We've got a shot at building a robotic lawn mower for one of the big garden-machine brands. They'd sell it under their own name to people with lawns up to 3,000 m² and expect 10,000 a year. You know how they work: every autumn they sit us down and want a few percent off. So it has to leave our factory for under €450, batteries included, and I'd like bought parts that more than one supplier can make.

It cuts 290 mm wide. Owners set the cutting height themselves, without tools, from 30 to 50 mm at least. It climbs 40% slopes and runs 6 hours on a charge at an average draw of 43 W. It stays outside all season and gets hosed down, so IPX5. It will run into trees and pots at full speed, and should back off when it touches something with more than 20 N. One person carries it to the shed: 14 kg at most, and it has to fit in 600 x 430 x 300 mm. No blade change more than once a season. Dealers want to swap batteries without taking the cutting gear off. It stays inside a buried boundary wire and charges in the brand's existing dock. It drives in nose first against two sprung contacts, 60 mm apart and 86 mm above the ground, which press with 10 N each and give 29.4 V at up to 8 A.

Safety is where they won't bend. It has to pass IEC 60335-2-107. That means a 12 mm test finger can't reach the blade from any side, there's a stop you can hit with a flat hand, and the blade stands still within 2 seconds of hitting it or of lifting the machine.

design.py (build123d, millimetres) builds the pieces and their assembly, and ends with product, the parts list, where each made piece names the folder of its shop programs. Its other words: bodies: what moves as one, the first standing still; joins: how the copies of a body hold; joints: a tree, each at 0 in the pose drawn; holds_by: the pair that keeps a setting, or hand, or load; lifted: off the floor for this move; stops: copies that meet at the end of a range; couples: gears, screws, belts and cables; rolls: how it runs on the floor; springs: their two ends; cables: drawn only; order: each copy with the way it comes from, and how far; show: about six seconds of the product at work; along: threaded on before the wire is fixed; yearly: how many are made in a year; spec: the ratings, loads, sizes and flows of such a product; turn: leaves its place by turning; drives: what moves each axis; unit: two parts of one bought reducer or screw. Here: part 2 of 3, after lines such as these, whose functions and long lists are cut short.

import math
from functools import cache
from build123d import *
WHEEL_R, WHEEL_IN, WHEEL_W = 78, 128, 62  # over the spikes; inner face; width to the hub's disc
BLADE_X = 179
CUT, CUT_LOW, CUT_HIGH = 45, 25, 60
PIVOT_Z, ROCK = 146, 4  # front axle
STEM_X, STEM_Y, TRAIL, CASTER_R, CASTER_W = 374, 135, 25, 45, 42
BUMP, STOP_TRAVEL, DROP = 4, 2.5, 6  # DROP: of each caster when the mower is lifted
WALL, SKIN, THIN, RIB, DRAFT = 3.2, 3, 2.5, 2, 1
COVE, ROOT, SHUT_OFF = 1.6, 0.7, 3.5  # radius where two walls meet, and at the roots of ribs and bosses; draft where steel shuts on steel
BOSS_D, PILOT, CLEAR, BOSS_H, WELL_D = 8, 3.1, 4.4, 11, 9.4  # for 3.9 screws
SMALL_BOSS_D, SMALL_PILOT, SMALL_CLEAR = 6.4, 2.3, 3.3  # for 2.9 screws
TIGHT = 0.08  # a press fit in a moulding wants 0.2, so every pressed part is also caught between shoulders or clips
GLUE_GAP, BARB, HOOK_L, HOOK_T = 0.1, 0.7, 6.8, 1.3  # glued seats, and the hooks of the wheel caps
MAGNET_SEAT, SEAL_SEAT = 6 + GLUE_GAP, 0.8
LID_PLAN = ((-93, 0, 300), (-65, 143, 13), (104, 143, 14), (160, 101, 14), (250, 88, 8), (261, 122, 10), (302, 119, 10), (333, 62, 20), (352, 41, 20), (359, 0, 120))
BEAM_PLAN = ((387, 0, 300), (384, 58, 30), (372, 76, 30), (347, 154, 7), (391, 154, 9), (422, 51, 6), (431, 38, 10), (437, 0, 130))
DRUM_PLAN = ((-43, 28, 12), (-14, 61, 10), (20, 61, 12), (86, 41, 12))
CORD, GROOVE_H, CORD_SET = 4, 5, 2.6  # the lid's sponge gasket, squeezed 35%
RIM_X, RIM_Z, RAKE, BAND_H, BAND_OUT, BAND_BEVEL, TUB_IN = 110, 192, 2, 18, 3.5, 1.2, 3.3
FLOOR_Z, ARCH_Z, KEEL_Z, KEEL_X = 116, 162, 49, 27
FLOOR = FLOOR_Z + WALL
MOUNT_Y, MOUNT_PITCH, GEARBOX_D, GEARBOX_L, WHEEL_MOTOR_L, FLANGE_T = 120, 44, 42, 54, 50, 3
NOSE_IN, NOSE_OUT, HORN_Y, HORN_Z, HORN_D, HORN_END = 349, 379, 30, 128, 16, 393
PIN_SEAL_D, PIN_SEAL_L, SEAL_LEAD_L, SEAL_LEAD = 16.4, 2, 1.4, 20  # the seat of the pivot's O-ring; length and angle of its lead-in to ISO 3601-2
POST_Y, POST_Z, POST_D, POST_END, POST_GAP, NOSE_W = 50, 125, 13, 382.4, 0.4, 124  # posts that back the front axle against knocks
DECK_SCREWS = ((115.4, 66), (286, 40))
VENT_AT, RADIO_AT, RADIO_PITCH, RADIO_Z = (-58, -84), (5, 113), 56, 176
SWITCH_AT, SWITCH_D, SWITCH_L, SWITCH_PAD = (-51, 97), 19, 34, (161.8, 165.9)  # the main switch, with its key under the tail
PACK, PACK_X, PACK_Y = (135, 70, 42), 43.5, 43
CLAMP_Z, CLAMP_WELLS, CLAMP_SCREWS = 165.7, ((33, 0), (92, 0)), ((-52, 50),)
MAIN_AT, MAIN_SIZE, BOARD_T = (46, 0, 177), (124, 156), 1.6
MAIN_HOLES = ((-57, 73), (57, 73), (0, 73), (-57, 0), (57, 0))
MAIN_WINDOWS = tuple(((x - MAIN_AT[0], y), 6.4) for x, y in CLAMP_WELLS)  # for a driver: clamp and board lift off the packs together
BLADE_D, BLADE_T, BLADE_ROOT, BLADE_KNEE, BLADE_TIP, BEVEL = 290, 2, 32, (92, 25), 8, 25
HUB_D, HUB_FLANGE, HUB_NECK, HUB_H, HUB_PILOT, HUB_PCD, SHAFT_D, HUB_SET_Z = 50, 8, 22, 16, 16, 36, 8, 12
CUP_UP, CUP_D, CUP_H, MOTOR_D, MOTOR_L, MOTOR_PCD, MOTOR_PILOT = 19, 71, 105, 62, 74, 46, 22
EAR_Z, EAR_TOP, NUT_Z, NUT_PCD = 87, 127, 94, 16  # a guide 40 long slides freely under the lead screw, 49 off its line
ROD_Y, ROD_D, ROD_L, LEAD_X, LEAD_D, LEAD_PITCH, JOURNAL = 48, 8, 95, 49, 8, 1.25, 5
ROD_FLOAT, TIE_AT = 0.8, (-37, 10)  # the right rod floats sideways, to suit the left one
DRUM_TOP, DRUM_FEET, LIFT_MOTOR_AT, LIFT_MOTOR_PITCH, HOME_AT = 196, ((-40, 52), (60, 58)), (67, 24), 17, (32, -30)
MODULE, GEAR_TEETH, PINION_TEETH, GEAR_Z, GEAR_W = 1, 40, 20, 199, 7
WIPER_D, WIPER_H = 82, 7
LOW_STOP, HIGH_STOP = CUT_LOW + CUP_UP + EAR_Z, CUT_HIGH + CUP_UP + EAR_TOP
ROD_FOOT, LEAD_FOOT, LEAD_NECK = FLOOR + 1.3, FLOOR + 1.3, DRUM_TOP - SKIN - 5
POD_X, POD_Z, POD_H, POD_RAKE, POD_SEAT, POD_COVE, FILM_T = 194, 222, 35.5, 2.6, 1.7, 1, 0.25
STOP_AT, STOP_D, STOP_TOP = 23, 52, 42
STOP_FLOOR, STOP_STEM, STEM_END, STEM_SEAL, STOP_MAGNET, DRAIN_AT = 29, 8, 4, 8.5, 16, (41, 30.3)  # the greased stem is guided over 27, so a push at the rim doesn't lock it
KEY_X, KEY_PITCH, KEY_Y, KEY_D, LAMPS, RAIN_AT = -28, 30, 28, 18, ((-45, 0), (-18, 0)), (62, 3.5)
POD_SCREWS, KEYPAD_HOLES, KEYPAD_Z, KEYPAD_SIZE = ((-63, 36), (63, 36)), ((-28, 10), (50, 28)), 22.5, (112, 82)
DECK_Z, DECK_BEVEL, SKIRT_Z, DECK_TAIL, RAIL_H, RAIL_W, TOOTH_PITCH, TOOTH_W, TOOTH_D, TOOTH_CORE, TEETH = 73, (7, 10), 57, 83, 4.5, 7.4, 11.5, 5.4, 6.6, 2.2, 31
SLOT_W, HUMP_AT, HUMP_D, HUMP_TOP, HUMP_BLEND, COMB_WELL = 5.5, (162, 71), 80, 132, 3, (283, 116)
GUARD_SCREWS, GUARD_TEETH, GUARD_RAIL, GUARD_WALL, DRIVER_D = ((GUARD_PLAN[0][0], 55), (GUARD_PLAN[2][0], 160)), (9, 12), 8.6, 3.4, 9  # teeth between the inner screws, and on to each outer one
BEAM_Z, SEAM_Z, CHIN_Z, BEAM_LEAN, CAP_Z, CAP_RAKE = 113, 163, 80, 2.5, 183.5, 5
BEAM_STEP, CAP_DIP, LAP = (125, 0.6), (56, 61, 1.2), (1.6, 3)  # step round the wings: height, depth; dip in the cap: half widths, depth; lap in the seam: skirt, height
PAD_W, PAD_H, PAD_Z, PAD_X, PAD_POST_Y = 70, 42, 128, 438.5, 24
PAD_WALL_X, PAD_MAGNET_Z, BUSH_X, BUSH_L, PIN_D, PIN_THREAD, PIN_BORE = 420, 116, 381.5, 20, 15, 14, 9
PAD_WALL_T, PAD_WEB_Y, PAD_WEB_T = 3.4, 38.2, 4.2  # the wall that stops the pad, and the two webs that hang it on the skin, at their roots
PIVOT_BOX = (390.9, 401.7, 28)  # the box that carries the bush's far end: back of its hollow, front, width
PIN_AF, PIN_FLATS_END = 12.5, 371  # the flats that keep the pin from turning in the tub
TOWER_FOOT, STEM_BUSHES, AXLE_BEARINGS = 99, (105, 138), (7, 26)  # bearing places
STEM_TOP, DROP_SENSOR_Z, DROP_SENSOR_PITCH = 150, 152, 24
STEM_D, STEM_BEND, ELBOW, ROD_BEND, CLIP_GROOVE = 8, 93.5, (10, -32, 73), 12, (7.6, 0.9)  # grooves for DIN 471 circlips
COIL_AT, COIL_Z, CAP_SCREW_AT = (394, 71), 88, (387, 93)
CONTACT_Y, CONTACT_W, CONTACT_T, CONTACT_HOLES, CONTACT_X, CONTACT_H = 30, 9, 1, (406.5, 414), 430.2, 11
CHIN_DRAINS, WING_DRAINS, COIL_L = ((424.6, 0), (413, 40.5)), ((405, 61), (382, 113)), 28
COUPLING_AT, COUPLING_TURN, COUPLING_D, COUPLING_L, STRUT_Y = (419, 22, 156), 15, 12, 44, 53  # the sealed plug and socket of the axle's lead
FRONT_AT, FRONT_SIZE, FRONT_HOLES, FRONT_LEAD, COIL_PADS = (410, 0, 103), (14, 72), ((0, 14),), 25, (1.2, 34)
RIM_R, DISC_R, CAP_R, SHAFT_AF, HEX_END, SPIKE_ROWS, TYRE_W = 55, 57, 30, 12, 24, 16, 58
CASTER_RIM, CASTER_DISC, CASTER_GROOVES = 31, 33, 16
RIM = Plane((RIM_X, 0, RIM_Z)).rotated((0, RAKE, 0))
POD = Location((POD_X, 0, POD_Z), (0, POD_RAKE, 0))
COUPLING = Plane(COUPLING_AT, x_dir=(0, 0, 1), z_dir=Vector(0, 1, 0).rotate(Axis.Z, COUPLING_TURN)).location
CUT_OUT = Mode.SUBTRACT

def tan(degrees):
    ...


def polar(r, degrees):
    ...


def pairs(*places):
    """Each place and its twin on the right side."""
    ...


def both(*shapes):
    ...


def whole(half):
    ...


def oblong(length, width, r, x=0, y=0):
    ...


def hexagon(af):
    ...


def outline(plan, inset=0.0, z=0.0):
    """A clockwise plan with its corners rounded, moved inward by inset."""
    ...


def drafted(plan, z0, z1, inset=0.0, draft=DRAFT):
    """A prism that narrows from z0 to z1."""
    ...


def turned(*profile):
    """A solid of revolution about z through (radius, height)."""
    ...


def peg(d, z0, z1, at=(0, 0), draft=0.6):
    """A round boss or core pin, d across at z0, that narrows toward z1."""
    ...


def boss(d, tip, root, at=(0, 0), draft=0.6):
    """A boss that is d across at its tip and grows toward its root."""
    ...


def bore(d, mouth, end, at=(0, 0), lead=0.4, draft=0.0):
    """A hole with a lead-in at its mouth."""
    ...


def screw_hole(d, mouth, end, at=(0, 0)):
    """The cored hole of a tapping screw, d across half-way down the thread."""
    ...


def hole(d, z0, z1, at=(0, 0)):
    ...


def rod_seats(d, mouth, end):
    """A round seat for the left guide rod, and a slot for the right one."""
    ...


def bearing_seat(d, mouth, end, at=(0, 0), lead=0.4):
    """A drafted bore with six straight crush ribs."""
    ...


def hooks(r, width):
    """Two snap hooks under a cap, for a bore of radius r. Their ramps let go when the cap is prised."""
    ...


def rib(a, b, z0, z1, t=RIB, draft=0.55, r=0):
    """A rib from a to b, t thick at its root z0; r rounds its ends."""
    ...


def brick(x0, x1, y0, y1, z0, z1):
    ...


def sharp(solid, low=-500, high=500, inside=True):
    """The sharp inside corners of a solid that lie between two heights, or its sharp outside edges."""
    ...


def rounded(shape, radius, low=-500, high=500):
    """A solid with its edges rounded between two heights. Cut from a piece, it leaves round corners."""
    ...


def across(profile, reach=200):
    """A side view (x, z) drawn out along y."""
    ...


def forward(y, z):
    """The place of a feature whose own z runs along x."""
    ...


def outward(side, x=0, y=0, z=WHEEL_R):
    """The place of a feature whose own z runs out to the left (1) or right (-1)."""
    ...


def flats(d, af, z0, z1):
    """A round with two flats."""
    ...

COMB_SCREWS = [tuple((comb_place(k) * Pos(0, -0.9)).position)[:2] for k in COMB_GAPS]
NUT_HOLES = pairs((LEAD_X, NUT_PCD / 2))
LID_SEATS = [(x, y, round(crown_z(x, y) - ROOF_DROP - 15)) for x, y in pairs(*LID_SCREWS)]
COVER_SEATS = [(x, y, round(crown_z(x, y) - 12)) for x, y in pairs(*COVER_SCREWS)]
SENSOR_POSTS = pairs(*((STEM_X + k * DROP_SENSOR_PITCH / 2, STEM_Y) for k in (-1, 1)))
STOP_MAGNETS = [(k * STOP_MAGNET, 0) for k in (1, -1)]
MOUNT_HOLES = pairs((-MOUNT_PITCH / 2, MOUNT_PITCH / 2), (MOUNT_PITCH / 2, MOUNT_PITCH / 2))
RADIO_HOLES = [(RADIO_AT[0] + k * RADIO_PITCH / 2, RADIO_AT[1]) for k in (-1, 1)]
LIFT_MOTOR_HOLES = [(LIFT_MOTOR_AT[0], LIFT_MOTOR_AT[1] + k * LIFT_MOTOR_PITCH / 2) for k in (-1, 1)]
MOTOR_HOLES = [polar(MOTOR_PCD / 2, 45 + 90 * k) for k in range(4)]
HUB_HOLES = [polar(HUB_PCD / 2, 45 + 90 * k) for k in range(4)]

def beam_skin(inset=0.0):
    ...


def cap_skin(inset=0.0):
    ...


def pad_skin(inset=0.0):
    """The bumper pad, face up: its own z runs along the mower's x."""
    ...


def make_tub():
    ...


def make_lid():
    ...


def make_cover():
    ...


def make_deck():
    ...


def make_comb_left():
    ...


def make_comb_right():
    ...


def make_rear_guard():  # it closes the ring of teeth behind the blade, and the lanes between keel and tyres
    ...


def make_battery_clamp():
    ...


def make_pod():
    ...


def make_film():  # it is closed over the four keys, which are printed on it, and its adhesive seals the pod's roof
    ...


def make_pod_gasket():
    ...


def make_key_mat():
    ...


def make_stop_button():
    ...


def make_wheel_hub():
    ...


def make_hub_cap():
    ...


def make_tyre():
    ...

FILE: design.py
# ---------------------------------------------------------------- Cutting unit, about the blade's axis
def blade_outline():
    """The corners of the four-point star, anticlockwise."""
    tip = math.sqrt((BLADE_D / 2) ** 2 - BLADE_TIP ** 2)
    arm = [(BLADE_KNEE[0], -BLADE_KNEE[1], 0), (tip, -BLADE_TIP, BLADE_T / 2), (tip, BLADE_TIP, BLADE_T / 2), (*BLADE_KNEE, 0), (BLADE_ROOT, BLADE_ROOT, 12)]
    return [(*tuple(Vector(x, y).rotate(Axis.Z, 90 * k))[:2], r) for k in range(4) for x, y, r in arm]


def blade_edges():
    """The eight cutting edges, drawn on to where they run out, with the metal on their left."""
    corners, edges = [Vector(x, y) for x, y, _ in blade_outline()], []
    for k in range(0, 20, 5):
        for a, b, before, after in ((corners[k], corners[k + 1], 27, 6), (corners[k + 2], corners[k + 3], 6, 27)):
            way = (b - a).normalized()
            edges.append((a - way * before, b + way * after))
    return edges


@cache
def make_blade():
    with BuildPart() as blade:
        extrude(Face(outline(blade_outline()[::-1])), BLADE_T, dir=(0, 0, 1))
        add([hole(HUB_PILOT + 0.3, -1, 3), *(hole(5.5, -1, 3, at) for at in HUB_HOLES)], mode=CUT_OUT)
        for a, b in blade_edges():
            left, up = (b - a).normalized().rotate(Axis.Z, 90), Vector(0, 0, 1)
            section = [a - left, a, a + left * ((BLADE_T + 0.2) / tan(BEVEL)) + up * (BLADE_T + 0.2), a - left + up * (BLADE_T + 0.2)]
            add(Solid.extrude(Face(Wire.make_polygon(section)), b - a), mode=CUT_OUT)
    return blade.part


@cache
def make_blade_hub():
    r, neck, pilot = HUB_D / 2, HUB_NECK / 2, HUB_PILOT / 2
    with BuildPart() as hub:
        add(turned((0, -BLADE_T), (pilot - 0.5, -BLADE_T), (pilot, 0.5 - BLADE_T), (pilot, 0), (r - 0.5, 0), (r, 0.5), (r, HUB_FLANGE - 0.5), (r - 0.5, HUB_FLANGE), (neck, HUB_FLANGE), (neck, HUB_H - 0.5), (neck - 0.5, HUB_H), (0, HUB_H)))
        add([bore(SHAFT_D, HUB_H, -3), *(hole(5, -1, HUB_FLANGE + 1, at) for at in HUB_HOLES), forward(0, HUB_SET_Z) * hole(4, 0, neck + 1)], mode=CUT_OUT)
    return hub.part


def cup_skin(inset=0.0):
    return peg(CUP_D - 2 * inset, inset, CUP_H + inset, draft=-DRAFT if inset else -0.5)


EAR_ENDS = (EAR_Z + 1, EAR_TOP - 1)  # under the bushes' flanges
CUP_HOLES = [(MOTOR_PILOT + 0.2, 0, SKIN, (0, 0)), *((4.5, 0, SKIN, at) for at in MOTOR_HOLES), *((2.5, NUT_Z, CUP_H, at) for at in NUT_HOLES)]  # drilled


@cache
def make_motor_cup():  # of aluminium: it carries the motor's 30 W of loss out into the blade's draught, with a rise of about 55 K
    plate, ears, (low, high), at_nut = CUP_H - SKIN, pairs((0, ROD_Y)), EAR_ENDS, (LEAD_X, 0)
    with BuildPart() as cup:
        add(cup_skin())
        add(drafted(whole(((-39.5, 19, 18), (-8, 57, 7), (10, 57, 8), (40, 36, 12), (60, 9, 9))), CUP_H, plate))
        add([*(boss(15, tip, plate + 1, at, 1.3) for at in ears for tip in (low, high)), boss(10, plate - 3, plate + 1, HOME_AT, 3),
             boss(15.4, NUT_Z, plate + 1, at_nut, 2), *(boss(SMALL_BOSS_D, NUT_Z, plate + 1, at, 2) for at in NUT_HOLES),
             *both(rib((0, CUP_D / 2 - 1), (0, ROD_Y - 6), plate + 1, low + 1, 3.2, 1.5)), rib((CUP_D / 2 - 1, 0), (LEAD_X - 6.4, 0), plate + 1, NUT_Z + 1, 3.2, 2)])
        room = cup_skin(SKIN)
        add([room.fillet(1, room.edges().filter_by(GeomType.CIRCLE).sort_by(Axis.Z)[:1]), *(bore(10, mouth, CUP_H, at) for at in ears for mouth in EAR_ENDS), bore(11.4, NUT_Z, CUP_H + 1, at_nut, 0.3, 2),
             bore(MAGNET_SEAT, CUP_H, CUP_H - 3, HOME_AT, 0.3), *(hole(d, start, end, at) for d, start, end, at in CUP_HOLES)], mode=CUT_OUT)
    return cup.part


def drum_skin(inset=0.0):
    return rounded(drafted(whole(DRUM_PLAN), DRUM_TOP - inset, FLOOR + BOSS_H - inset, inset, -DRAFT), COVE + SKIN - inset, DRUM_TOP - inset)


@cache
def make_guide_drum():
    roof, foot, rods, rod_end = DRUM_TOP - SKIN, FLOOR + BOSS_H, pairs((0, ROD_Y)), ROD_FOOT + ROD_L + 0.3
    with BuildPart() as drum:
        add(drum_skin())
        add(both(*(Location(at, turn) * drafted(oblong(24, 14, 5, -5), foot, foot + SKIN) for at, turn in zip(DRUM_FEET, (139, 72)))))
        fillet(sharp(drum.part), COVE)
        add(drum_skin(SKIN), mode=CUT_OUT)
        add([*(boss(d, top, root, at) for at in rods for d, top, root in ((22.4, HIGH_STOP + SKIN, roof + 1), (ROD_D + 5.6, rod_end + 2.4, HIGH_STOP + 1))),
             boss(21, LEAD_NECK, roof + 1, (LEAD_X, 0)), boss(10.4, roof - 5, roof + 1, HOME_AT)])
        fillet(sharp(drum.part, roof, roof), COVE)
        fillet(sharp(drum.part, roof + 1), ROOT)
        add([*(peg(17.4, roof - COVE, HIGH_STOP, at) for at in rods), *rod_seats(ROD_D + 0.1, HIGH_STOP, rod_end), *bearing_seat(16, LEAD_NECK, roof, (LEAD_X, 0)), hole(12, roof - 1, DRUM_TOP + 1, (LEAD_X, 0)),
             hole(6 + GLUE_GAP, roof - 6, DRUM_TOP + 1, HOME_AT), hole(7.2, roof - 1, DRUM_TOP + 1, LIFT_MOTOR_AT), *(hole(3.4, roof - 1, DRUM_TOP + 1, at) for at in LIFT_MOTOR_HOLES),
             peg(52, DRUM_TOP + 1, roof - 1, (-8, 0)), *(Pos(*TIE_AT) * brick(-1.5, 1.5, side * 3.1, side * 4.7, roof - 1, DRUM_TOP + 1) for side in (1, -1)),
             *(hole(CLEAR, foot - 1, foot + SKIN + 1, at) for at in pairs(*DRUM_FEET))], mode=CUT_OUT)
    return drum.part


def gear_outline(teeth, backlash=0.15):
    """Involute teeth of 20 degrees, one of them on +x."""
    pitch = MODULE * teeth / 2
    base, tip, root = pitch * math.cos(math.radians(20)), pitch + MODULE, pitch - 1.25 * MODULE
    involute = lambda r: math.tan(math.acos(min(base / r, 1))) - math.acos(min(base / r, 1))
    half = lambda r: math.degrees((math.pi * MODULE / 2 - backlash) / (2 * pitch) + involute(pitch) - involute(r))
    radii, edges = [root + (tip - root) * k / 5 for k in range(6)], []
    for turn in (360 * k / teeth for k in range(teeth)):
        rising, falling = [polar(r, turn - half(r)) for r in radii], [polar(r, turn + half(r)) for r in reversed(radii)]
        edges += [Edge.make_spline([Vector(p) for p in rising]), Edge.make_line(rising[-1], falling[0]), Edge.make_spline([Vector(p) for p in falling]),
                  Edge.make_line(falling[-1], polar(root, turn + 360 / teeth - half(root)))]
    return Face(Wire(edges))


def d_shaft(d, flat, z0, z1):
    return hole(d, z0, z1) - brick(flat, d, -d, d, z0 - 1, z1 + 1)


GEAR_BRIM = GEAR_W + 0.4


def gear_hollows(shaft, hub, rim):
    """The bore with its flat, and the room between hub and rim."""
    return [turned((0, GEAR_W), (hub, GEAR_W), (hub + 0.1, THIN), (rim - 0.1, THIN), (rim + 0.05, GEAR_W + 3), (0, GEAR_W + 3)), d_shaft(shaft, shaft / 2 - 0.5, -1, GEAR_W + 1)]


@cache
def make_lift_gear():
    tip = MODULE * (GEAR_TEETH / 2 + 1)
    with BuildPart() as gear:
        extrude(gear_outline(GEAR_TEETH), GEAR_BRIM, dir=(0, 0, 1))
        add(peg(2 * tip + 0.6, GEAR_BRIM, GEAR_BRIM + 1.5))  # the brim keeps the pinion on its shaft
        add(gear_hollows(JOURNAL + 0.12, 4.8, 16.2), mode=CUT_OUT)
        fillet(sharp(gear.part, THIN, THIN), THIN / 2)
    return gear.part


@cache
def make_lift_pinion():
    with BuildPart() as pinion:
        extrude(gear_outline(PINION_TEETH), GEAR_W, dir=(0, 0, 1))
        add(gear_hollows(4 - TIGHT, 4, 6.4), mode=CUT_OUT)
    return pinion.part


LEAD_SHOULDER, LEAD_RELIEF, LEAD_CLIP, LEAD_END = LEAD_FOOT + 5, LEAD_FOOT + 9, GEAR_Z + GEAR_W + 0.2, GEAR_Z + GEAR_W + 4
LEAD_RELIEF_D, LEAD_TOP = 6.2, LEAD_NECK - 0.3  # end play between the bearings


@cache
def make_lead_screw():
    j, r, relief = JOURNAL / 2, LEAD_D / 2, LEAD_RELIEF_D / 2
    with BuildPart() as screw:
        add(turned((0, LEAD_FOOT), (j - 0.3, LEAD_FOOT), (j, LEAD_FOOT + 0.3), (j, LEAD_SHOULDER), (relief, LEAD_SHOULDER), (relief, LEAD_RELIEF), (r, LEAD_RELIEF + r - relief), (r, LEAD_TOP - 0.8), (r - 0.8, LEAD_TOP), (j, LEAD_TOP),
                   (j, LEAD_CLIP), (2, LEAD_CLIP), (2, LEAD_CLIP + 0.75), (j, LEAD_CLIP + 0.75), (j, LEAD_END - 0.3), (j - 0.3, LEAD_END), (0, LEAD_END)))
        add(brick(j - 0.5, r, -r, r, GEAR_Z, LEAD_END + 1), mode=CUT_OUT)
    return screw.part


# ---------------------------------------------------------------- Front axle
def cap_wells(wall=0.0, roof=0.0):
    return [peg(WELL_D + 2 * wall, SEAM_Z - SKIN + roof, BEAM_Z + 1 if wall else BEAM_Z - 1, at, -0.6) for at in pairs(CAP_SCREW_AT)]


STEM_SEATS, BUSH_SEAT_L = (STEM_BUSHES[0] + 1, STEM_BUSHES[1] - 1), 9.5  # under the bushes' flanges


@cache
def make_beam():
    floor, stems, (low, high), (front_x, _, board_z) = BEAM_Z + SKIN, pairs((STEM_X, STEM_Y)), STEM_SEATS, FRONT_AT
    plan, posts = whole(BEAM_PLAN), [(front_x + x, y) for x, y in pairs(*FRONT_HOLES)]
    with BuildPart() as beam:
        add(beam_skin())
        add(rounded(beam_skin(SKIN), COVE, high=SEAM_Z), mode=CUT_OUT)
        add(both(drafted(oblong(200, 120, 0, STEM_X, 118), BEAM_Z - 1, BEAM_STEP[0]) - beam_skin(BEAM_STEP[1]) - drafted(oblong(200, 10, 0, STEM_X, 54), 100, 130)), mode=CUT_OUT)
        add(drafted(plan, SEAM_Z - 0.5, SEAM_Z + LAP[1], LAP[0] + 0.15) - drafted(plan, SEAM_Z + LAP[1] + 1, SEAM_Z - 1, SKIN - 0.1))  # the lip that keeps rain out of the seam

        # Caster towers with posts for the wheel drop sensors, coil pockets, wells for the cap's screws, and the wings' drains
        add([*(boss(d, tip, root, at, draft) for at in stems for d, tip, root, draft in ((26.8, TOWER_FOOT, BEAM_Z + 1, 1.2), (15.4, high, floor - 1, 0.6))),
             *(boss(19.4, COIL_Z, BEAM_Z + 1, at) for at in pairs(COIL_AT)), *cap_wells(THIN, SKIN)])
        fillet([edge for edge in sharp(beam.part, BEAM_Z, floor) if edge.is_closed], COVE)
        add([*(boss(SMALL_BOSS_D, DROP_SENSOR_Z, floor - 1, at) for at in SENSOR_POSTS), *both(rib(*SENSOR_POSTS[::2], floor - 1, high - 3, 2.4))])
        add([rounded(bore(23, TOWER_FOOT, BEAM_Z, at, draft=2) - boss(15.4, low, BEAM_Z + 1, at), ROOT, BEAM_Z) for at in stems], mode=CUT_OUT)
        add([*(cut for at in stems for cut in (*bearing_seat(10, low, low + BUSH_SEAT_L, at, 0.3), *bearing_seat(10, high, high - BUSH_SEAT_L, at, 0.3), peg(9.4, high - 1, low + 1, at))),
             *(screw_hole(SMALL_PILOT, DROP_SENSOR_Z, DROP_SENSOR_Z - 24, at) for at in SENSOR_POSTS), *(hole(5, BEAM_Z - 0.1, floor + 1, at) for at in pairs(*WING_DRAINS)),
             *(rounded(boss(14.1, COIL_Z + THIN, floor + 1, at), THIN / 2, high=BEAM_Z) for at in pairs(COIL_AT)), *cap_wells(), *(hole(CLEAR, SEAM_Z + 1, SEAM_Z - 5, at) for at in pairs(CAP_SCREW_AT))], mode=CUT_OUT)

        # Boxed pivot seat, windows for the horns, and strutted pads for the posts
        back, front, wide = PIVOT_BOX
        add(drafted(oblong(front - back + SKIN, wide, SKIN, (front + back - SKIN) / 2), floor - 1, PIVOT_Z + 12.5, draft=0.55))
        fillet([edge for edge in beam.edges(Select.NEW) if edge.bounding_box().min.X < front - SKIN], 1.2)
        add(rounded(drafted(oblong(front - back - SKIN, wide - 2 * SKIN, COVE, (front + back - SKIN) / 2), floor, SEAM_Z, draft=-0.55), 1.2, high=floor), mode=CUT_OUT)
        strut, top = rib((383, STRUT_Y), (425, STRUT_Y), BEAM_Z - 12, COUPLING_AT[2] + 4, 3.1) & beam_skin(SKIN / 2), POST_Z + 8
        add([strut - across([(380, top), (401, top), (401.3, SEAM_Z), (380, SEAM_Z)]), strut.mirror(Plane.XZ) - across([(380, top), (401, top), (423, SEAM_Z), (380, SEAM_Z)])])
        fillet(beam.edges(Select.NEW), ROOT)
        add([forward(0, PIVOT_Z) * boss(23, BUSH_X + 1, BEAM_PLAN[0][0] + 1), *both(forward(POST_Y, POST_Z) * boss(POST_D + 4.6, POST_END + POST_GAP, 386))])
        add([forward(0, PIVOT_Z) * bore(PIN_D + 2 - TIGHT, BUSH_X + 1, front + 1), *(forward(y, HORN_Z) * peg(HORN_D + 4.9, 382, 392) for y in (HORN_Y, -HORN_Y))], mode=CUT_OUT)

        # The left strut ends in a fork that holds the lead's coupling
        r = COUPLING_D / 2 - 0.15
        add(COUPLING * hole(2 * r, 20, COUPLING_L).fuse(Rot(0, 90, 0) * drafted(oblong(24, 2 * r, 0, 12 - COUPLING_L), 0, 5, draft=-DRAFT)), mode=CUT_OUT)

        # Bumper window; its spring wall with two webs, bosses, contact holes and drains
        add([rib((PAD_WALL_X, -38), (PAD_WALL_X, 38), CHIN_Z + 1, PAD_Z + 16, PAD_WALL_T, r=1.2), *(boss(SMALL_BOSS_D, board_z, CHIN_Z + 1, at) for at in posts)])
        fillet(beam.edges(Select.NEW), ROOT)
        webs = drafted(oblong(30, 2 * PAD_WEB_Y + PAD_WEB_T, COVE + ROOT, PAD_WALL_X - PAD_WALL_T / 2 + 15), CHIN_Z + 1, PAD_Z + 16, draft=0.55)
        bay = drafted(oblong(30, 2 * PAD_WEB_Y - PAD_WEB_T, ROOT, PAD_WALL_X + PAD_WALL_T / 2 + 15), CHIN_Z + 1, PAD_Z + 16, draft=-0.55)
        add((webs - bay) & beam_skin(SKIN / 2))
        add([forward(0, PAD_Z) * drafted(oblong(PAD_W + 0.8, PAD_H + 0.8, 4.4), PAD_WALL_X + 2, PAD_X, draft=-DRAFT), *(forward(y, PAD_Z) * hole(7.4, PAD_WALL_X - 3, PAD_WALL_X + 3) for y in (PAD_POST_Y, -PAD_POST_Y)),
             *(screw_hole(SMALL_PILOT, board_z, CHIN_Z + SKIN, at) for at in posts), *(hole(3.4, CHIN_Z - 1, CHIN_Z + SKIN + 1, at) for at in pairs(*CHIN_DRAINS, *((x, CONTACT_Y) for x in CONTACT_HOLES)))], mode=CUT_OUT)
    return beam.part


@cache
def make_beam_cap():
    plan = whole(BEAM_PLAN)
    with BuildPart() as cap:
        add(cap_skin())
        add(cap_skin(SKIN), mode=CUT_OUT)
        add(drafted(plan, SEAM_Z - 1, SEAM_Z + LAP[1] + 0.3, LAP[0] - 0.05), mode=CUT_OUT)  # it laps over the beam's lip
        add([boss(BOSS_D, SEAM_Z, CAP_Z + 5, at) & cap_skin(SKIN / 2) for at in pairs(CAP_SCREW_AT)])
        add(both(*(rib(a, b, CAP_Z + 6, SEAM_Z + 5, 2.4) & cap_skin(SKIN / 2) for a, b in (((352, 120), (405, 138)), ((370, 48), (435, 48)), ((375, 16), (445, 16))))))
        add([screw_hole(PILOT, SEAM_Z, SEAM_Z + 17, at) for at in pairs(CAP_SCREW_AT)], mode=CUT_OUT)
    return cap.part


PAD_POST_END, PAD_SEAT, PAD_SPRING_FOOT = PAD_WALL_X - 1.3, PAD_X - 6.2, PAD_WALL_X + 1.3
PAD_MAGNET_X = PAD_WALL_X + BUMP + 1.8  # short of the rim, which is the stop


@cache
def make_bumper_pad():
    posts, magnet, stop = [(y, 0) for y in (PAD_POST_Y, -PAD_POST_Y)], (0, PAD_MAGNET_Z - PAD_Z), PAD_MAGNET_X
    with BuildPart() as pad:
        add(pad_skin())
        fillet(pad.faces().sort_by(Axis.Z)[-1].edges(), 1.5)
        add(rounded(pad_skin(THIN), THIN / 2, PAD_X - 10), mode=CUT_OUT)
        add([feature & pad_skin(THIN / 2).fuse(hole(90, 400, PAD_X - 10)) for feature in (*(boss(7, PAD_POST_END, PAD_X, at) for at in posts), *(boss(11.6, PAD_SEAT, PAD_X, at) for at in posts), boss(9.6, stop, PAD_X, magnet))])
        add([rib((-PAD_W / 2, y), (PAD_W / 2, y), PAD_X, stop + 1, 1.7) & pad_skin(THIN / 2) for y in (-8.5, 8.5)])
        fillet(pad.edges(Select.NEW), ROOT)
        add([*(screw_hole(SMALL_PILOT, PAD_POST_END, PAD_SEAT + 1, at) for at in posts), bore(MAGNET_SEAT, stop, stop + 3, magnet, 0.3), peg(4.6, stop + 2, PAD_X - THIN, magnet)], mode=CUT_OUT)
    return pad.part


PIN_TAIL, PIN_CLIP, PIN_NOSE = NOSE_IN - 10, BUSH_X + BUSH_L + 0.1, BUSH_X + BUSH_L + 4
PIN_COLLAR, PIN_GROOVE = 19.6, (12, 1.35)


@cache
def make_pivot_pin():  # hollow, for the cables
    t, j, b, c, g = PIN_THREAD / 2, PIN_D / 2 - 0.02, PIN_BORE / 2, PIN_COLLAR / 2, PIN_GROOVE[0] / 2
    collar, land = BUSH_X - 0.1, PIN_CLIP + PIN_GROOVE[1]
    with BuildPart() as pin:
        add(turned((b, PIN_TAIL), (t - 1, PIN_TAIL), (t, PIN_TAIL + 1), (t, NOSE_OUT), (c, NOSE_OUT), (c, collar), (j, collar), (j, PIN_CLIP), (g, PIN_CLIP), (g, land), (j, land),
                   (j, PIN_NOSE - 0.8), (j - 0.8, PIN_NOSE), (b, PIN_NOSE)))
        add([brick(side * PIN_AF / 2, side * c, -c, c, PIN_TAIL - 1, PIN_FLATS_END) for side in (1, -1)], mode=CUT_OUT)
    return pin.part


CONTACT_BEND, CONTACT_TAIL, STUD_D = 2, CONTACT_HOLES[0] - 5, 3


@cache
def make_contact():
    with BuildPart() as contact:
        with BuildSketch(Plane.XZ):
            with BuildLine():
                FilletPolyline((CONTACT_TAIL, -CONTACT_T / 2), (CONTACT_X - CONTACT_T / 2, -CONTACT_T / 2), (CONTACT_X - CONTACT_T / 2, CONTACT_H), radius=CONTACT_BEND + CONTACT_T / 2)
            trace(line_width=CONTACT_T)
        extrude(amount=CONTACT_W / 2, both=True)
        add([hole(STUD_D, -2, 1, (x, 0)) for x in CONTACT_HOLES], mode=CUT_OUT)  # for M3 clinch studs
    return contact.part


# ---------------------------------------------------------------- Casters: the rod about its stem, the wheel with z outward
THRUST_T = 1.6
STEM_CLIPS = (STEM_BUSHES[0] - THRUST_T - CLIP_GROOVE[1], STEM_BUSHES[1] + DROP - 0.05)
AXLE_CLIPS = (AXLE_BEARINGS[0] - CASTER_W / 2 - CLIP_GROOVE[1], AXLE_BEARINGS[1] + 7.2 - CASTER_W / 2)
ROD_PATH = ((0, 0, STEM_TOP), (0, 0, STEM_BEND), ELBOW, (-TRAIL, ELBOW[1], CASTER_R), (-TRAIL, AXLE_CLIPS[1] + 3.5, CASTER_R))


@cache
def make_caster_rod_left():
    d, width = CLIP_GROOVE
    groove = turned((d / 2, 0), (STEM_D, 0), (STEM_D, width), (d / 2, width))
    with BuildPart() as rod:
        with BuildLine() as path:
            FilletPolyline(*ROD_PATH, radius=ROD_BEND)
        with BuildSketch(Plane(ROD_PATH[0])):
            Circle(STEM_D / 2)
        sweep(path=path.line)
        add([*(Pos(0, 0, z) * groove for z in STEM_CLIPS), *(outward(1, -TRAIL, y, CASTER_R) * groove for y in AXLE_CLIPS), hole(MAGNET_SEAT, STEM_TOP + 1, STEM_TOP - 3)], mode=CUT_OUT)
    return rod.part


@cache
def make_caster_rod_right():
    with BuildPart() as rod:
        add(mirror(make_caster_rod_left(), Plane.XZ, mode=Mode.PRIVATE))
    return rod.part


CASTER_HOOK = (CASTER_RIM - 3.1, 16)  # radius and width of the cap's hooks


@cache
def make_caster_hub():
    (inner, outer), lip, mouth = AXLE_BEARINGS, CASTER_W - THIN - 1, CASTER_HOOK[0]
    groove, ledge = mouth + BARB, lip - HOOK_L + 0.1
    with BuildPart() as hub:
        add(turned((0, 0), (CASTER_DISC - 0.8, 0), (CASTER_DISC, 0.8), (CASTER_DISC, THIN), (CASTER_RIM, THIN), (CASTER_RIM - 0.65, lip), (mouth + 0.5, lip), (mouth + 0.14, lip - 0.8),
                   (mouth, ledge), (groove, ledge - 0.5), (groove - 0.04, ledge - 1.6), (mouth, ledge - 3.5), (mouth - 0.3, THIN), (0, THIN)))
        add(boss(26.6, outer + 7, 1, draft=1.2))
        with PolarLocations(0, 6):
            add(rib((12.5, 0), (CASTER_RIM - 1.5, 0), 1, ledge - 4, 2.2))
        add([bore(24, 0, inner, draft=2), *bearing_seat(22, inner, inner + 7, lead=0.15), *bearing_seat(22, outer + 7, outer), peg(20.4, outer + 1, inner + 6, draft=1.5)], mode=CUT_OUT)
    return hub.part


@cache
def make_caster_cap():
    spigot = CASTER_HOOK[0] - 0.1
    with BuildPart() as cap:
        add(turned((0, THIN + 1), (21.5, THIN + 1), (23, THIN - 0.6), (24, THIN), (CASTER_DISC - 1, THIN), (CASTER_DISC, 1.5), (CASTER_DISC, 0), (21.5, 0), (20, 1), (0, 1)))
        add([hooks(*CASTER_HOOK), turned((spigot, 1), (spigot, -2), (spigot - 0.4, -3), (spigot - 1.5, -3), (spigot - 1.7, 1)) & drafted(oblong(200, 36, 0), 1, -4)])
    return cap.part


@cache
def make_caster_tyre():
    half = CASTER_W / 2 - THIN - 0.5

    def section(less):
        foot, shoulder = CASTER_RIM - 0.7, CASTER_R - 6.5 - less
        corners = [(shoulder, 0, half - 1), (CASTER_DISC + 2 - less, 0, half), (foot, 0, half), (foot, 0, -half), (CASTER_DISC + 2 - less, 0, -half), (shoulder, 0, 1 - half)]
        return Face(Wire([*(Edge.make_line(a, b) for a, b in zip(corners, corners[1:])), Edge.make_three_point_arc(corners[-1], (CASTER_R - less, 0, 0), corners[0])]))

    with BuildPart() as tyre:
        revolve(section(0), Axis.Z)
        groove = brick(CASTER_RIM, CASTER_R + 1, -0.7, 0.7, 3 - half, half - 3) - Solid.revolve(section(0.8), 360, Axis.Z)
        with PolarLocations(0, CASTER_GROOVES, 180 / CASTER_GROOVES):
            add(groove, mode=CUT_OUT)
    return tyre.part


# ---------------------------------------------------------------- Boards, bare
def board(size, holes, windows=()):
    with BuildPart() as plate:
        with BuildSketch():
            RectangleRounded(*size, 2)
            with Locations(*pairs(*holes)):
                Circle(1.6, mode=CUT_OUT)
            for at, d in windows:
                with Locations(at):
                    Circle(d / 2, mode=CUT_OUT)
        extrude(amount=BOARD_T)
    return plate.part


KEYPAD_WINDOWS = (((STOP_AT, 0), STOP_STEM + 8),)


@cache
def make_main_board():
    return board(MAIN_SIZE, MAIN_HOLES, MAIN_WINDOWS)


@cache
def make_keypad_board():
    return board(KEYPAD_SIZE, KEYPAD_HOLES, KEYPAD_WINDOWS)


@cache
def make_front_board():
    return board(FRONT_SIZE, FRONT_HOLES)


# ---------------------------------------------------------------- Springs and bought parts
SPRINGS = {"stop": dict(wire=1.0, outer=16, active_coils=3, free_length=24, fitted_length=STOP_TOP - 3 - STOP_FLOOR),
           "bumper": dict(wire=0.8, outer=9.4, active_coils=3.5, free_length=14.5, fitted_length=round(PAD_SEAT - PAD_SPRING_FOOT, 1))}


def solid_of(*shapes, less=()):
    with BuildPart() as piece:
        add(list(shapes))
        if less:
            add(list(less), mode=CUT_OUT)
    return piece.part


def ring(inner, outer, z0, z1):
    return solid_of(turned((inner / 2, z0), (outer / 2, z0), (outer / 2, z1), (inner / 2, z1)))


def coil_spring(wire, outer, fitted_length, **_):
    return ring(outer - 2 * wire, outer, 0, fitted_length)


def make_stop_spring():
    return coil_spring(**SPRINGS["stop"])


def make_bumper_spring():
    return coil_spring(**SPRINGS["bumper"])


def screw(d, length, head_d, head_h, tapping=False):
    point, tip = (0.8 * d, 0.1 * d) if tapping else (0.12 * d, 0.38 * d)
    body = turned((0, -length), (tip, -length), (d / 2, point - length), (d / 2, 0), (head_d / 2, 0), (head_d / 2, head_h * 0.45), (head_d / 3, head_h), (0, head_h))
    return solid_of(body, less=[drafted(hexagon(0.6 * d), head_h * 0.4, head_h + 1, draft=0)])


def nut(d, af, h):
    return solid_of(drafted(hexagon(af), 0, h, draft=0), less=[hole(d, -1, h + 1)])


def e_clip(groove, outer, t):
    return solid_of(hole(outer, 0, t), less=[hole(groove, -1, 2), brick(0, outer, -0.42 * groove, 0.42 * groove, -1, 2)])


def circlip():
    """DIN 471, for a shaft of 8, as it is sold: its bore of 7.4 grips the groove."""
    return solid_of(hole(10.4, 0, 0.8), brick(3, 7, -2.9, 2.9, 0, 0.8), less=[hole(7.4, -1, 2), brick(0, 8, -0.4, 0.4, -1, 2), *(hole(1.2, -1, 2, at) for at in pairs((5.6, 1.65)))])


def bearing(d, outside, width, parting):
    """The inner ring, and the outer ring with its two seals."""
    r, seal, lip = outside / 2, outside / 2 - 1.4, parting / 2 + 0.25
    return ring(d, parting, 0, width), solid_of(turned((lip, 0.3), (seal, 0.3), (seal, 0), (r, 0), (r, width), (seal, width), (seal, width - 0.3), (lip, width - 0.3)))


def flanged_bush(d, outside, length, flange):
    return solid_of(hole(flange, 0, 1), hole(outside, 0, length), less=[hole(d, -1, length + 1)])


def lift_nut():
    return solid_of(hole(10.2, -5, 10), hole(22, -3.5, 0), less=[hole(LEAD_D, -6, 11), *(hole(3.5, -4, 1, polar(NUT_PCD / 2, 90 * k)) for k in range(4))])


def lock_nut():
    return solid_of(drafted(hexagon(5.5), 0, 2.4, draft=0), peg(5.2, 2.4, 4, draft=14), less=[hole(3, -1, 5)])


def cable_tie():
    return solid_of(brick(-1.25, 1.25, -4.2, 4.2, -SKIN - 1, 7.5), brick(-2.2, 2.2, 3.2, 7.2, 3.5, 7.5), less=[brick(-3, 3, -3.2, 3.2, -SKIN, 6.5)])

PIVOT_LEAD_D, POTTING_L = 6, 12


def potting():
    return ring(PIVOT_LEAD_D + 0.05, PIN_BORE - 0.04, PIN_TAIL, PIN_TAIL + POTTING_L)


def coupling():
    """The plug on the pivot's lead, slim enough for the pivot bush, and the socket on the axle's loom."""
    r, joint = COUPLING_D / 2, COUPLING_L / 2 - 1
    plug = turned((0, 0), (r - 2, 0), (r, 7), (r, joint), (r - 1.8, joint), (r - 1.8, joint + 8), (0, joint + 8))
    return solid_of(plug), solid_of(turned((0, joint + 8), (r - 1.8, joint + 8), (r - 1.8, joint), (r, joint), (r, COUPLING_L - 4), (r - 1, COUPLING_L), (0, COUPLING_L)))


def hall_switch():
    return solid_of(drafted(oblong(DROP_SENSOR_PITCH + 7, 11, 3), 0, 3, draft=0), less=[hole(SMALL_CLEAR, -1, 4, (k * DROP_SENSOR_PITCH / 2, 0)) for k in (-1, 1)])


def main_switch():
    """The switch, with the face of its flange at z = 0 and its body upward, and its key."""
    r = SWITCH_D / 2
    flange = turned((0, -3), (r + 2.5, -3), (r + 3.5, -2), (r + 3.5, 0), (r + 2, 0), (r + 2, -1.15), (r, -1.15), (r, 0), (0, 0))
    key = solid_of(hole(9, -6, 12), Plane.XZ.location * drafted(oblong(20, 16, 4, 0, -13), -2, 2, draft=0))
    return solid_of(flange, flats(SWITCH_D, SWITCH_D - 1.5, 0, SWITCH_L), less=[hole(9.1, -4, 12)]), key


def o_ring(inner, cord):
    return solid_of(Solid.make_torus((inner + cord) / 2, cord / 2))


def lid_gasket():
    path = outline(whole(LID_PLAN), SKIN / 2)
    return solid_of(Solid.sweep(Face(Wire.make_circle(CORD / 2, Plane(path @ 0, z_dir=path % 0))), path))


GEARBOX_IN = MOUNT_Y - GEARBOX_L
WHEEL_MOTOR_IN, SHAFT_END = GEARBOX_IN - WHEEL_MOTOR_L, WHEEL_IN + HEX_END


def wheel_gearmotor():
    """Gearbox case, planet carrier with its shaft, stator, and rotor with the sun wheel."""
    flange = drafted(oblong(MOUNT_PITCH + 10, MOUNT_PITCH + 10, 5), MOUNT_Y, MOUNT_Y + FLANGE_T, draft=0)
    case = solid_of(hole(GEARBOX_D, GEARBOX_IN, MOUNT_Y), flange, hole(24, MOUNT_Y, WHEEL_IN), less=[hole(34.2, GEARBOX_IN - 1, MOUNT_Y - 10), hole(14.1, GEARBOX_IN, WHEEL_IN + 1), *(hole(CLEAR, MOUNT_Y - 1, WHEEL_IN, at) for at in MOUNT_HOLES)])
    carrier = solid_of(hole(34, GEARBOX_IN + 2, MOUNT_Y - 10.1), hole(14, MOUNT_Y - 11, WHEEL_IN + 1.5), drafted(hexagon(SHAFT_AF), WHEEL_IN, SHAFT_END, draft=0), less=[hole(9, GEARBOX_IN, GEARBOX_IN + 14), hole(5, SHAFT_END - 15, SHAFT_END + 1)])
    stator = solid_of(hole(GEARBOX_D, WHEEL_MOTOR_IN, GEARBOX_IN), less=[hole(20.2, WHEEL_MOTOR_IN + 8, GEARBOX_IN - 5), hole(6.1, WHEEL_MOTOR_IN + 3, GEARBOX_IN + 1)])
    rotor = solid_of(hole(20, WHEEL_MOTOR_IN + 8.1, GEARBOX_IN - 5.1), hole(6, WHEEL_MOTOR_IN + 4, GEARBOX_IN + 4), hole(8.8, GEARBOX_IN + 3, GEARBOX_IN + 13))
    return case, carrier, stator, rotor


HUB_Z = BLADE_T - CUP_UP
BLADE_SHAFT_END = 0.5 - CUP_UP


def blade_motor():
    top = SKIN + MOTOR_L
    stator = solid_of(hole(MOTOR_D, SKIN, top), hole(MOTOR_PILOT, 0.5, SKIN + 1),
                      less=[hole(30.2, 14, top - 12), hole(10.1, 0, top - 4), *(hole(4, SKIN - 1, SKIN + 10, at) for at in MOTOR_HOLES), turned((27.2, 2), (30, 2), (30, SKIN + 1.5), (27.2, SKIN + 1.5))])  # the O-ring is stretched into its groove, and stays there
    rotor = solid_of(hole(30, 14.1, top - 12.1), hole(10, HUB_Z + HUB_H, top - 5), d_shaft(SHAFT_D, SHAFT_D / 2 - 0.5, BLADE_SHAFT_END, 0), less=[hole(4, BLADE_SHAFT_END - 1, BLADE_SHAFT_END + 12)])
    return stator, rotor


LIFT_MOTOR_L = 50


def lift_motor():
    face = DRUM_TOP - SKIN
    case = solid_of(hole(25, face - LIFT_MOTOR_L, face), hole(7, face - 1, face + 2.5), less=[hole(4.1, face - 10, face + 3), *(hole(3, face - 6, face + 1, at) for at in pairs((0, LIFT_MOTOR_PITCH / 2)))])
    return case, solid_of(hole(4, face - 9.9, GEAR_Z), d_shaft(4, 1.5, GEAR_Z - 1, GEAR_Z + GEAR_W))


def battery_pack():
    body = drafted(oblong(*PACK[:2], 5), 0, PACK[2], draft=0)
    return solid_of(body.fillet(2, body.edges().filter_by(Plane.XY)))


def radio_module():
    return solid_of(drafted(oblong(44, 32, 3), 0, 14, draft=0), drafted(oblong(RADIO_PITCH + 8, 10, 3), 0, 2, draft=0), less=[hole(SMALL_CLEAR, -1, 3, (k * RADIO_PITCH / 2, 0)) for k in (-1, 1)])


def wiper():
    lip, rim = CUP_D / 2 - 0.4, WIPER_D / 2 + 0.3  # as sold: the lip is 0.65 to 0.95 smaller than the cup, and the rim larger than its seat
    return solid_of(turned((lip, 0), (lip + 1.5, 0), (lip + 3, 3), (lip + 3.5, 0), (rim, 0), (rim, WIPER_H), (lip + 1.5, WIPER_H), (lip + 1.5, 3.5)))


def vent():
    return solid_of(turned((0, -3), (8, -3), (8, 0), (7, 0), (7, -1.15), (4.95, -1.15), (4.95, WALL), (5.5, WALL + 0.05), (4.5, 7), (3.8, 7), (3.8, -1), (0, -1)))


def ring_terminal():
    return solid_of(hole(6, 0, 0.8), brick(-1.5, 1.5, 0, 7, 0, 0.8), Pos(0, 0, 2.1) * outward(1, z=0) * hole(4, 5, 11), less=[hole(3.2, -1, 2)])


# ---------------------------------------------------------------- Places
OVER = Rot(180, 0, 0)
SIDES = (1, -1)
LIFT, CARRIAGE = Pos(BLADE_X, 0), Pos(BLADE_X, 0, CUT + CUP_UP)
LEAD, SPINDLE = LIFT * Pos(LEAD_X, 0), CARRIAGE * Pos(0, 0, HUB_Z)
MESH = math.degrees(math.atan2(LIFT_MOTOR_AT[1], LIFT_MOTOR_AT[0] - LEAD_X))
PINION = LIFT * Location(LIFT_MOTOR_AT, MESH * (1 + GEAR_TEETH / PINION_TEETH) + 180 - 180 / PINION_TEETH)
BUTTON, PAD, PIVOT = POD * Pos(STOP_AT, 0), forward(0, PAD_Z), forward(0, PIVOT_Z)
MOUNTS = [outward(side) for side in SIDES]
WHEELS = [outward(side, y=WHEEL_IN) for side in SIDES]
STEMS = [Pos(STEM_X, side * STEM_Y) for side in SIDES]
CASTERS = [outward(side, STEM_X - TRAIL, STEM_Y - CASTER_W / 2, CASTER_R) for side in SIDES]
CASTER_BEARINGS = [caster * Pos(0, 0, z) for caster in CASTERS for z in AXLE_BEARINGS]
SWITCH = Pos(*SWITCH_AT, SWITCH_PAD[0])
CASTER_CLIPS = [*(stem * Pos(0, 0, z + up) for stem in STEMS for z, up in zip(STEM_CLIPS, (0.1, 0.05))), *(caster * Pos(0, 0, y + CASTER_W / 2 + 0.05) for caster in CASTERS for y in AXLE_CLIPS)]
STUDS, TERMINALS = pairs(*((x, CONTACT_Y) for x in CONTACT_HOLES)), pairs((CONTACT_HOLES[0], CONTACT_Y))
TERMINAL_Z = CHIN_Z + SKIN + 2.4  # between two nuts, so that no plastic lies in the joint
PAD_POSTS = [PAD * Pos(side * PAD_POST_Y, 0) for side in SIDES]

if __name__ == "__main__":
    screw_39, screw_29, comb_screw = screw(3.9, 13, 7.4, 3.2, True), screw(2.9, 9.5, 5.5, 2.4, True), screw(2.9, 13, 5.5, 2.4, True)
    gearbox, carrier, wheel_stator, wheel_rotor = wheel_gearmotor()
    (blade_stator, blade_rotor), (lift_case, lift_shaft) = blade_motor(), lift_motor()
    (inner_608, outer_608), (inner_625, outer_625) = bearing(8, 22, 7, 12.5), bearing(5, 16, 5, 8.5)
    magnet, caster_clip, nut_m3, lock_nut_m3, pack, foam = solid_of(hole(6, 0, 3)), circlip(), nut(3, 5.5, 2.4), lock_nut(), battery_pack(), solid_of(brick(-50, 50, -20, 20, 0, 6.4))
    mount_seal, washer_m5, wheel_screw, blade_screw, motor_screw = o_ring(42, 2), ring(5.3, 10, 0, 1), screw(5, 16, 9.5, 2.75), screw(5, 10, 9.5, 2.75), screw(4, 10, 7.6, 2.2)
    guide_rod, guide_bush, screw_m3, stud = solid_of(hole(ROD_D, 0, ROD_L)), flanged_bush(ROD_D + 0.08, 10 + TIGHT, 10, 15), screw(3, 8, 5.6, 2.4), solid_of(hole(STUD_D, 0, 12))
    light_pipe, rain_pin, coil, terminal, pad_washer, bumper_spring = solid_of(hole(3, 0, 9)), solid_of(hole(2, 0, 12)), solid_of(rounded(hole(14, 0, COIL_L), THIN / 2, high=0)), ring_terminal(), ring(3.2, 9, 0, 0.8), make_bumper_spring()
    lid_screw_seal, cover_screw_seal = o_ring(4.5, 1), o_ring(3.2, 1)
    (switch_body, switch_key), (lead_plug, lead_socket), drop_sensor, thrust_washer = main_switch(), coupling(), hall_switch(), ring(8.4, 16, 0, THRUST_T)
    assembly = Compound(children=[
        Pos() * make_tub(),  # Tub-1
        Pos() * make_lid(),  # Lid-1
        RIM.location * Pos(-RIM_X, 0, CORD_SET / 2 - GROOVE_H) * lid_gasket(),  # Lid gasket-1
        *[Pos(x, y, z - SKIN) * OVER * screw_39 for x, y, z in LID_SEATS],  # Lid screw
        *[Pos(x, y, z - SEAL_SEAT / 2) * lid_screw_seal for x, y, z in LID_SEATS],  # Lid screw seal
        Pos() * make_cover(),  # Top cover-1
        *[Pos(x, y, z - SEAL_SEAT / 2) * cover_screw_seal for x, y, z in COVER_SEATS],  # Cover screw seal
        *[Pos(x, y, z - SKIN) * OVER * screw_29 for x, y, z in COVER_SEATS],  # Cover screw
        Pos(*VENT_AT, ARCH_Z) * vent(),  # Vent-1
        Pos(*VENT_AT, ARCH_Z - 0.575) * o_ring(10, 1.5),  # Vent seal-1
        SWITCH * switch_body,  # Main switch-1
        SWITCH * switch_key,  # Safety key-1
        SWITCH * Pos(0, 0, -0.575) * o_ring(SWITCH_D, 1.5),  # Switch seal-1
        Pos(*SWITCH_AT, SWITCH_PAD[1]) * nut(SWITCH_D, 22, 3),  # Switch nut-1
        Pos() * make_deck(),  # Deck-1
        *[Pos(*at, FLOOR_Z - WALL) * OVER * screw_39 for at in pairs(*DECK_SCREWS)],  # Deck screw
        Pos() * make_comb_left(),  # Left comb-1
        Pos() * make_comb_right(),  # Right comb-1
        *[Pos(*at, SKIRT_Z - RAIL_H) * OVER * comb_screw for at in pairs(*COMB_SCREWS)],  # Comb screw
        *[Pos(*at, SKIRT_Z + THIN) * comb_screw for at in pairs(COMB_WELL)],  # Comb screw
        Pos() * make_rear_guard(),  # Rear guard-1
        *[Pos(*at, KEEL_Z - WALL) * OVER * screw_39 for at in pairs(*GUARD_SCREWS)],  # Guard screw

        *[mount * gearbox for mount in MOUNTS],  # Wheel gearbox
        *[mount * carrier for mount in MOUNTS],  # Planet carrier
        *[mount * wheel_stator for mount in MOUNTS],  # Wheel stator
        *[mount * wheel_rotor for mount in MOUNTS],  # Wheel rotor
        *[mount * Pos(0, 0, MOUNT_Y - 1.5) * mount_seal for mount in MOUNTS],  # Gearbox seal
        *[mount * Pos(*at, MOUNT_Y + FLANGE_T) * screw_39 for mount in MOUNTS for at in MOUNT_HOLES],  # Gearbox screw
        *[wheel * make_wheel_hub() for wheel in WHEELS],  # Wheel hub
        *[wheel * make_tyre() for wheel in WHEELS],  # Tyre
        *[wheel * Pos(0, 0, HEX_END + WALL) * washer_m5 for wheel in WHEELS],  # Wheel washer
        *[wheel * Pos(0, 0, HEX_END + WALL + 1) * wheel_screw for wheel in WHEELS],  # Wheel screw
        *[wheel * Pos(0, 0, WHEEL_W) * make_hub_cap() for wheel in WHEELS],  # Hub cap

        LIFT * Pos(0, 0, FLOOR_Z - WIPER_H) * wiper(),  # Wiper seal-1
        *[LIFT * Pos(*at, ROD_FOOT) * guide_rod for at in pairs((0, ROD_Y))],  # Guide rod
        LIFT * make_guide_drum(),  # Guide drum-1
        *[LIFT * Pos(*at, FLOOR + BOSS_H + SKIN) * screw_39 for at in pairs(*DRUM_FEET)],  # Drum screw
        *[LEAD * Pos(0, 0, z) * outer_625 for z in (LEAD_FOOT, LEAD_NECK)],  # Lead bearing outer
        *[LEAD * Pos(0, 0, z) * inner_625 for z in (LEAD_FOOT, LEAD_NECK)],  # Lead bearing inner
        LEAD * make_lead_screw(),  # Lead screw-1
        LEAD * Pos(0, 0, GEAR_Z) * make_lift_gear(),  # Lift gear-1
        LEAD * Pos(0, 0, LEAD_CLIP + 0.025) * e_clip(4, 9, 0.7),  # Gear clip-1
        LIFT * Pos(*LIFT_MOTOR_AT) * lift_case,  # Lift motor-1
        PINION * lift_shaft,  # Lift motor shaft-1
        PINION * Pos(0, 0, GEAR_Z) * make_lift_pinion(),  # Lift pinion-1
        *[LIFT * Pos(*at, DRUM_TOP) * screw_m3 for at in LIFT_MOTOR_HOLES],  # Lift motor screw
        LIFT * Pos(*HOME_AT, DRUM_TOP) * solid_of(hole(6, -10, 0), hole(8, 0, 4)),  # Home sensor-1
        LIFT * Pos(*TIE_AT, DRUM_TOP) * cable_tie(),  # Cable tie-1
        CARRIAGE * make_motor_cup(),  # Motor cup-1
        *[CARRIAGE * Pos(*at) * end * guide_bush for end in (Pos(0, 0, EAR_Z), Pos(0, 0, EAR_TOP) * OVER) for at in pairs((0, ROD_Y))],  # Guide bush
        CARRIAGE * Pos(LEAD_X, 0, NUT_Z) * lift_nut(),  # Lift nut-1
        *[CARRIAGE * Pos(*at, NUT_Z - 3.5) * OVER * screw_29 for at in NUT_HOLES],  # Lift nut screw
        CARRIAGE * Pos(*HOME_AT, CUP_H - 3) * magnet,  # Magnet-1
        CARRIAGE * blade_stator,  # Blade motor-1
        CARRIAGE * blade_rotor,  # Blade rotor-1
        CARRIAGE * Pos(0, 0, SKIN + 0.75) * o_ring(54, 2),  # Motor seal-1
        *[CARRIAGE * Pos(*at) * OVER * motor_screw for at in MOTOR_HOLES],  # Motor screw
        SPINDLE * make_blade_hub(),  # Blade hub-1
        SPINDLE * forward(0, HUB_SET_Z) * Pos(0, 0, SHAFT_D / 2 + 5.5) * solid_of(turned((0, -6), (1.5, -6), (2, -5.5), (2, 0), (0, 0))),  # Set screw-1
        SPINDLE * Pos(0, 0, -BLADE_T - 1) * ring(4.3, 12, 0, 1),  # Hub washer-1
        SPINDLE * Pos(0, 0, -BLADE_T - 1) * OVER * motor_screw,  # Hub screw-1
        SPINDLE * Pos(0, 0, -BLADE_T) * make_blade(),  # Star blade-1
        *[SPINDLE * Pos(*at, -BLADE_T) * OVER * blade_screw for at in HUB_HOLES],  # Blade screw

        *[Pos(PACK_X, side * PACK_Y, FLOOR) * pack for side in SIDES],  # Battery pack
        *[Pos(PACK_X, side * PACK_Y, FLOOR + PACK[2]) * foam for side in SIDES],  # Foam pad
        Pos() * make_battery_clamp(),  # Battery clamp-1
        *[Pos(*at, FLOOR + BOSS_H + SKIN) * screw_39 for at in CLAMP_WELLS],  # Clamp screw
        *[Pos(*at, CLAMP_Z + THIN) * screw_39 for at in pairs(*CLAMP_SCREWS)],  # Clamp screw
        Pos(MAIN_AT) * make_main_board(),  # Main board-1
        *[Pos(MAIN_AT) * Pos(*at, BOARD_T) * screw_29 for at in pairs(*MAIN_HOLES)],  # Main board screw
        Pos(*RADIO_AT, RADIO_Z) * radio_module(),  # Radio module-1
        *[Pos(*at, RADIO_Z + 2) * screw_29 for at in RADIO_HOLES],  # Radio screw

        POD * make_pod(),  # Keypad pod-1
        POD * make_pod_gasket(),  # Pod gasket-1
        *[POD * Pos(*at, -SKIN) * OVER * screw_39 for at in pairs(*POD_SCREWS)],  # Pod screw
        POD * Pos(0, 0, POD_H) * make_film(),  # Keypad film-1
        *[POD * Pos(KEY_X, side * KEY_Y) * make_key_mat() for side in SIDES],  # Key mat
        *[POD * Pos(*at, POD_H + FILM_T - 9) * light_pipe for at in LAMPS],  # Light pipe
        *[POD * Pos(*at, POD_H - 9) * rain_pin for at in pairs(RAIN_AT)],  # Rain pin
        POD * Pos(0, 0, KEYPAD_Z) * make_keypad_board(),  # Keypad board-1
        *[POD * Pos(*at, KEYPAD_Z) * OVER * screw_29 for at in pairs(*KEYPAD_HOLES)],  # Keypad screw
        BUTTON * make_stop_button(),  # Stop button-1
        *[BUTTON * Pos(*at, STOP_FLOOR + STOP_TRAVEL + 0.5) * magnet for at in STOP_MAGNETS],  # Stop magnet
        BUTTON * Pos(0, 0, STOP_FLOOR) * make_stop_spring(),  # Stop spring-1
        BUTTON * Pos(0, 0, STEM_SEAL - 0.8) * o_ring(STOP_STEM, 1.5),  # Stem seal-1
        BUTTON * Pos(0, 0, STEM_END - 1) * ring(4.3, 14, 0, 1),  # Stop washer-1
        BUTTON * Pos(0, 0, STEM_END - 1) * OVER * screw_39,  # Stop screw-1

        PIVOT * make_pivot_pin(),  # Pivot pin-1
        PIVOT * Pos(0, 0, NOSE_OUT - SEAL_LEAD_L - PIN_SEAL_L / 2) * o_ring(PIN_THREAD, 1.5),  # Pivot seal-1
        PIVOT * Pos(0, 0, NOSE_IN - 7) * nut(PIN_THREAD, 21, 7),  # Pivot nut-1
        PIVOT * potting(),  # Pivot potting-1
        COUPLING * lead_plug,  # Lead plug-1
        COUPLING * lead_socket,  # Lead socket-1
        PIVOT * Pos(0, 0, PIN_CLIP + 0.025) * Rot(0, 0, -90) * e_clip(12, 23, 1.3),  # Pivot clip-1
        PIVOT * Pos(0, 0, BUSH_X) * flanged_bush(PIN_D + 0.06, PIN_D + 2, BUSH_L, 23),  # Pivot bush-1
        Pos() * make_beam(),  # Axle beam-1
        Pos() * make_beam_cap(),  # Beam cap-1
        *[Pos(*at, SEAM_Z - SKIN) * OVER * screw_39 for at in pairs(CAP_SCREW_AT)],  # Cap screw
        *[Pos(*at, COIL_Z + THIN) * coil for at in pairs(COIL_AT)],  # Boundary coil
        *[Pos(0, side * CONTACT_Y, CHIN_Z) * make_contact() for side in SIDES],  # Charging contact
        *[Pos(*at, CHIN_Z - CONTACT_T) * stud for at in STUDS],  # Contact stud
        *[Pos(*at, CHIN_Z + SKIN) * Rot(0, 0, 30) * nut_m3 for at in TERMINALS],  # Contact nut
        *[Pos(*at, TERMINAL_Z) * Rot(0, 0, 90 - side * 90) * terminal for side, at in zip(SIDES, TERMINALS)],  # Ring terminal
        *[Pos(*at, TERMINAL_Z + 0.8 if at in TERMINALS else CHIN_Z + SKIN) * Rot(0, 0, 30) * lock_nut_m3 for at in STUDS],  # Lock nut
        Pos(FRONT_AT) * make_front_board(),  # Front board-1
        *[Pos(FRONT_AT) * Pos(*at, BOARD_T) * screw_29 for at in pairs(*FRONT_HOLES)],  # Front board screw
        PAD * make_bumper_pad(),  # Bumper pad-1
        PAD * Pos(0, PAD_MAGNET_Z - PAD_Z, PAD_MAGNET_X) * magnet,  # Magnet-2
        *[post * Pos(0, 0, PAD_SPRING_FOOT) * bumper_spring for post in PAD_POSTS],  # Bumper spring
        *[post * Pos(0, 0, PAD_POST_END - 0.8) * pad_washer for post in PAD_POSTS],  # Bumper washer
        *[post * Pos(0, 0, PAD_POST_END - 0.8) * OVER * screw_29 for post in PAD_POSTS],  # Bumper screw

        STEMS[0] * make_caster_rod_left(),  # Left caster rod-1
        STEMS[1] * make_caster_rod_right(),  # Right caster rod-1
        *[place * outer_608 for place in CASTER_BEARINGS],  # Caster bearing outer
        *[place * inner_608 for place in CASTER_BEARINGS],  # Caster bearing inner
        *[stem * end * guide_bush for stem in STEMS for end in (Pos(0, 0, STEM_BUSHES[0]), Pos(0, 0, STEM_BUSHES[1]) * OVER)],  # Stem bush
        *[stem * Pos(0, 0, STEM_BUSHES[0] - THRUST_T) * thrust_washer for stem in STEMS],  # Thrust washer
        *[stem * Pos(0, 0, STEM_TOP - 3) * magnet for stem in STEMS],  # Stem magnet
        *[stem * Pos(0, 0, DROP_SENSOR_Z) * drop_sensor for stem in STEMS],  # Wheel drop sensor
        *[Pos(*at, DROP_SENSOR_Z + 3) * screw_29 for at in SENSOR_POSTS],  # Sensor screw
        *[place * caster_clip for place in CASTER_CLIPS],  # Caster clip
        *[caster * make_caster_hub() for caster in CASTERS],  # Caster hub
        *[caster * Pos(0, 0, CASTER_W / 2 - 0.5) * make_caster_tyre() for caster in CASTERS],  # Caster tyre
        *[caster * Pos(0, 0, CASTER_W - THIN - 1) * make_caster_cap() for caster in CASTERS],  # Caster cap
    ])


# ---------------------------------------------------------------- The product
def made(folder, material, finish, **more):
    return {"folder": folder, "material": material, "finish": finish, **more}


def bought(name, material, finish, grams, **more):
    return {"bought": name, "material": material, "finish": finish, "grams": grams, **more}


def thread(d, pitch, start, end, male=False):
    return {"male": male, "d": d, "pitch": pitch, "from": list(start), "to": list(end)}


def copies(name, *numbers):
    """Copies 1 to n, or first to last."""
    return [f"{name}-{k}" for k in range(numbers[0] if len(numbers) > 1 else 1, numbers[-1] + 1)]


def spot(place, x=0.0, y=0.0, z=0.0):
    return [round(v, 3) for v in (place * Pos(x, y, z)).position]
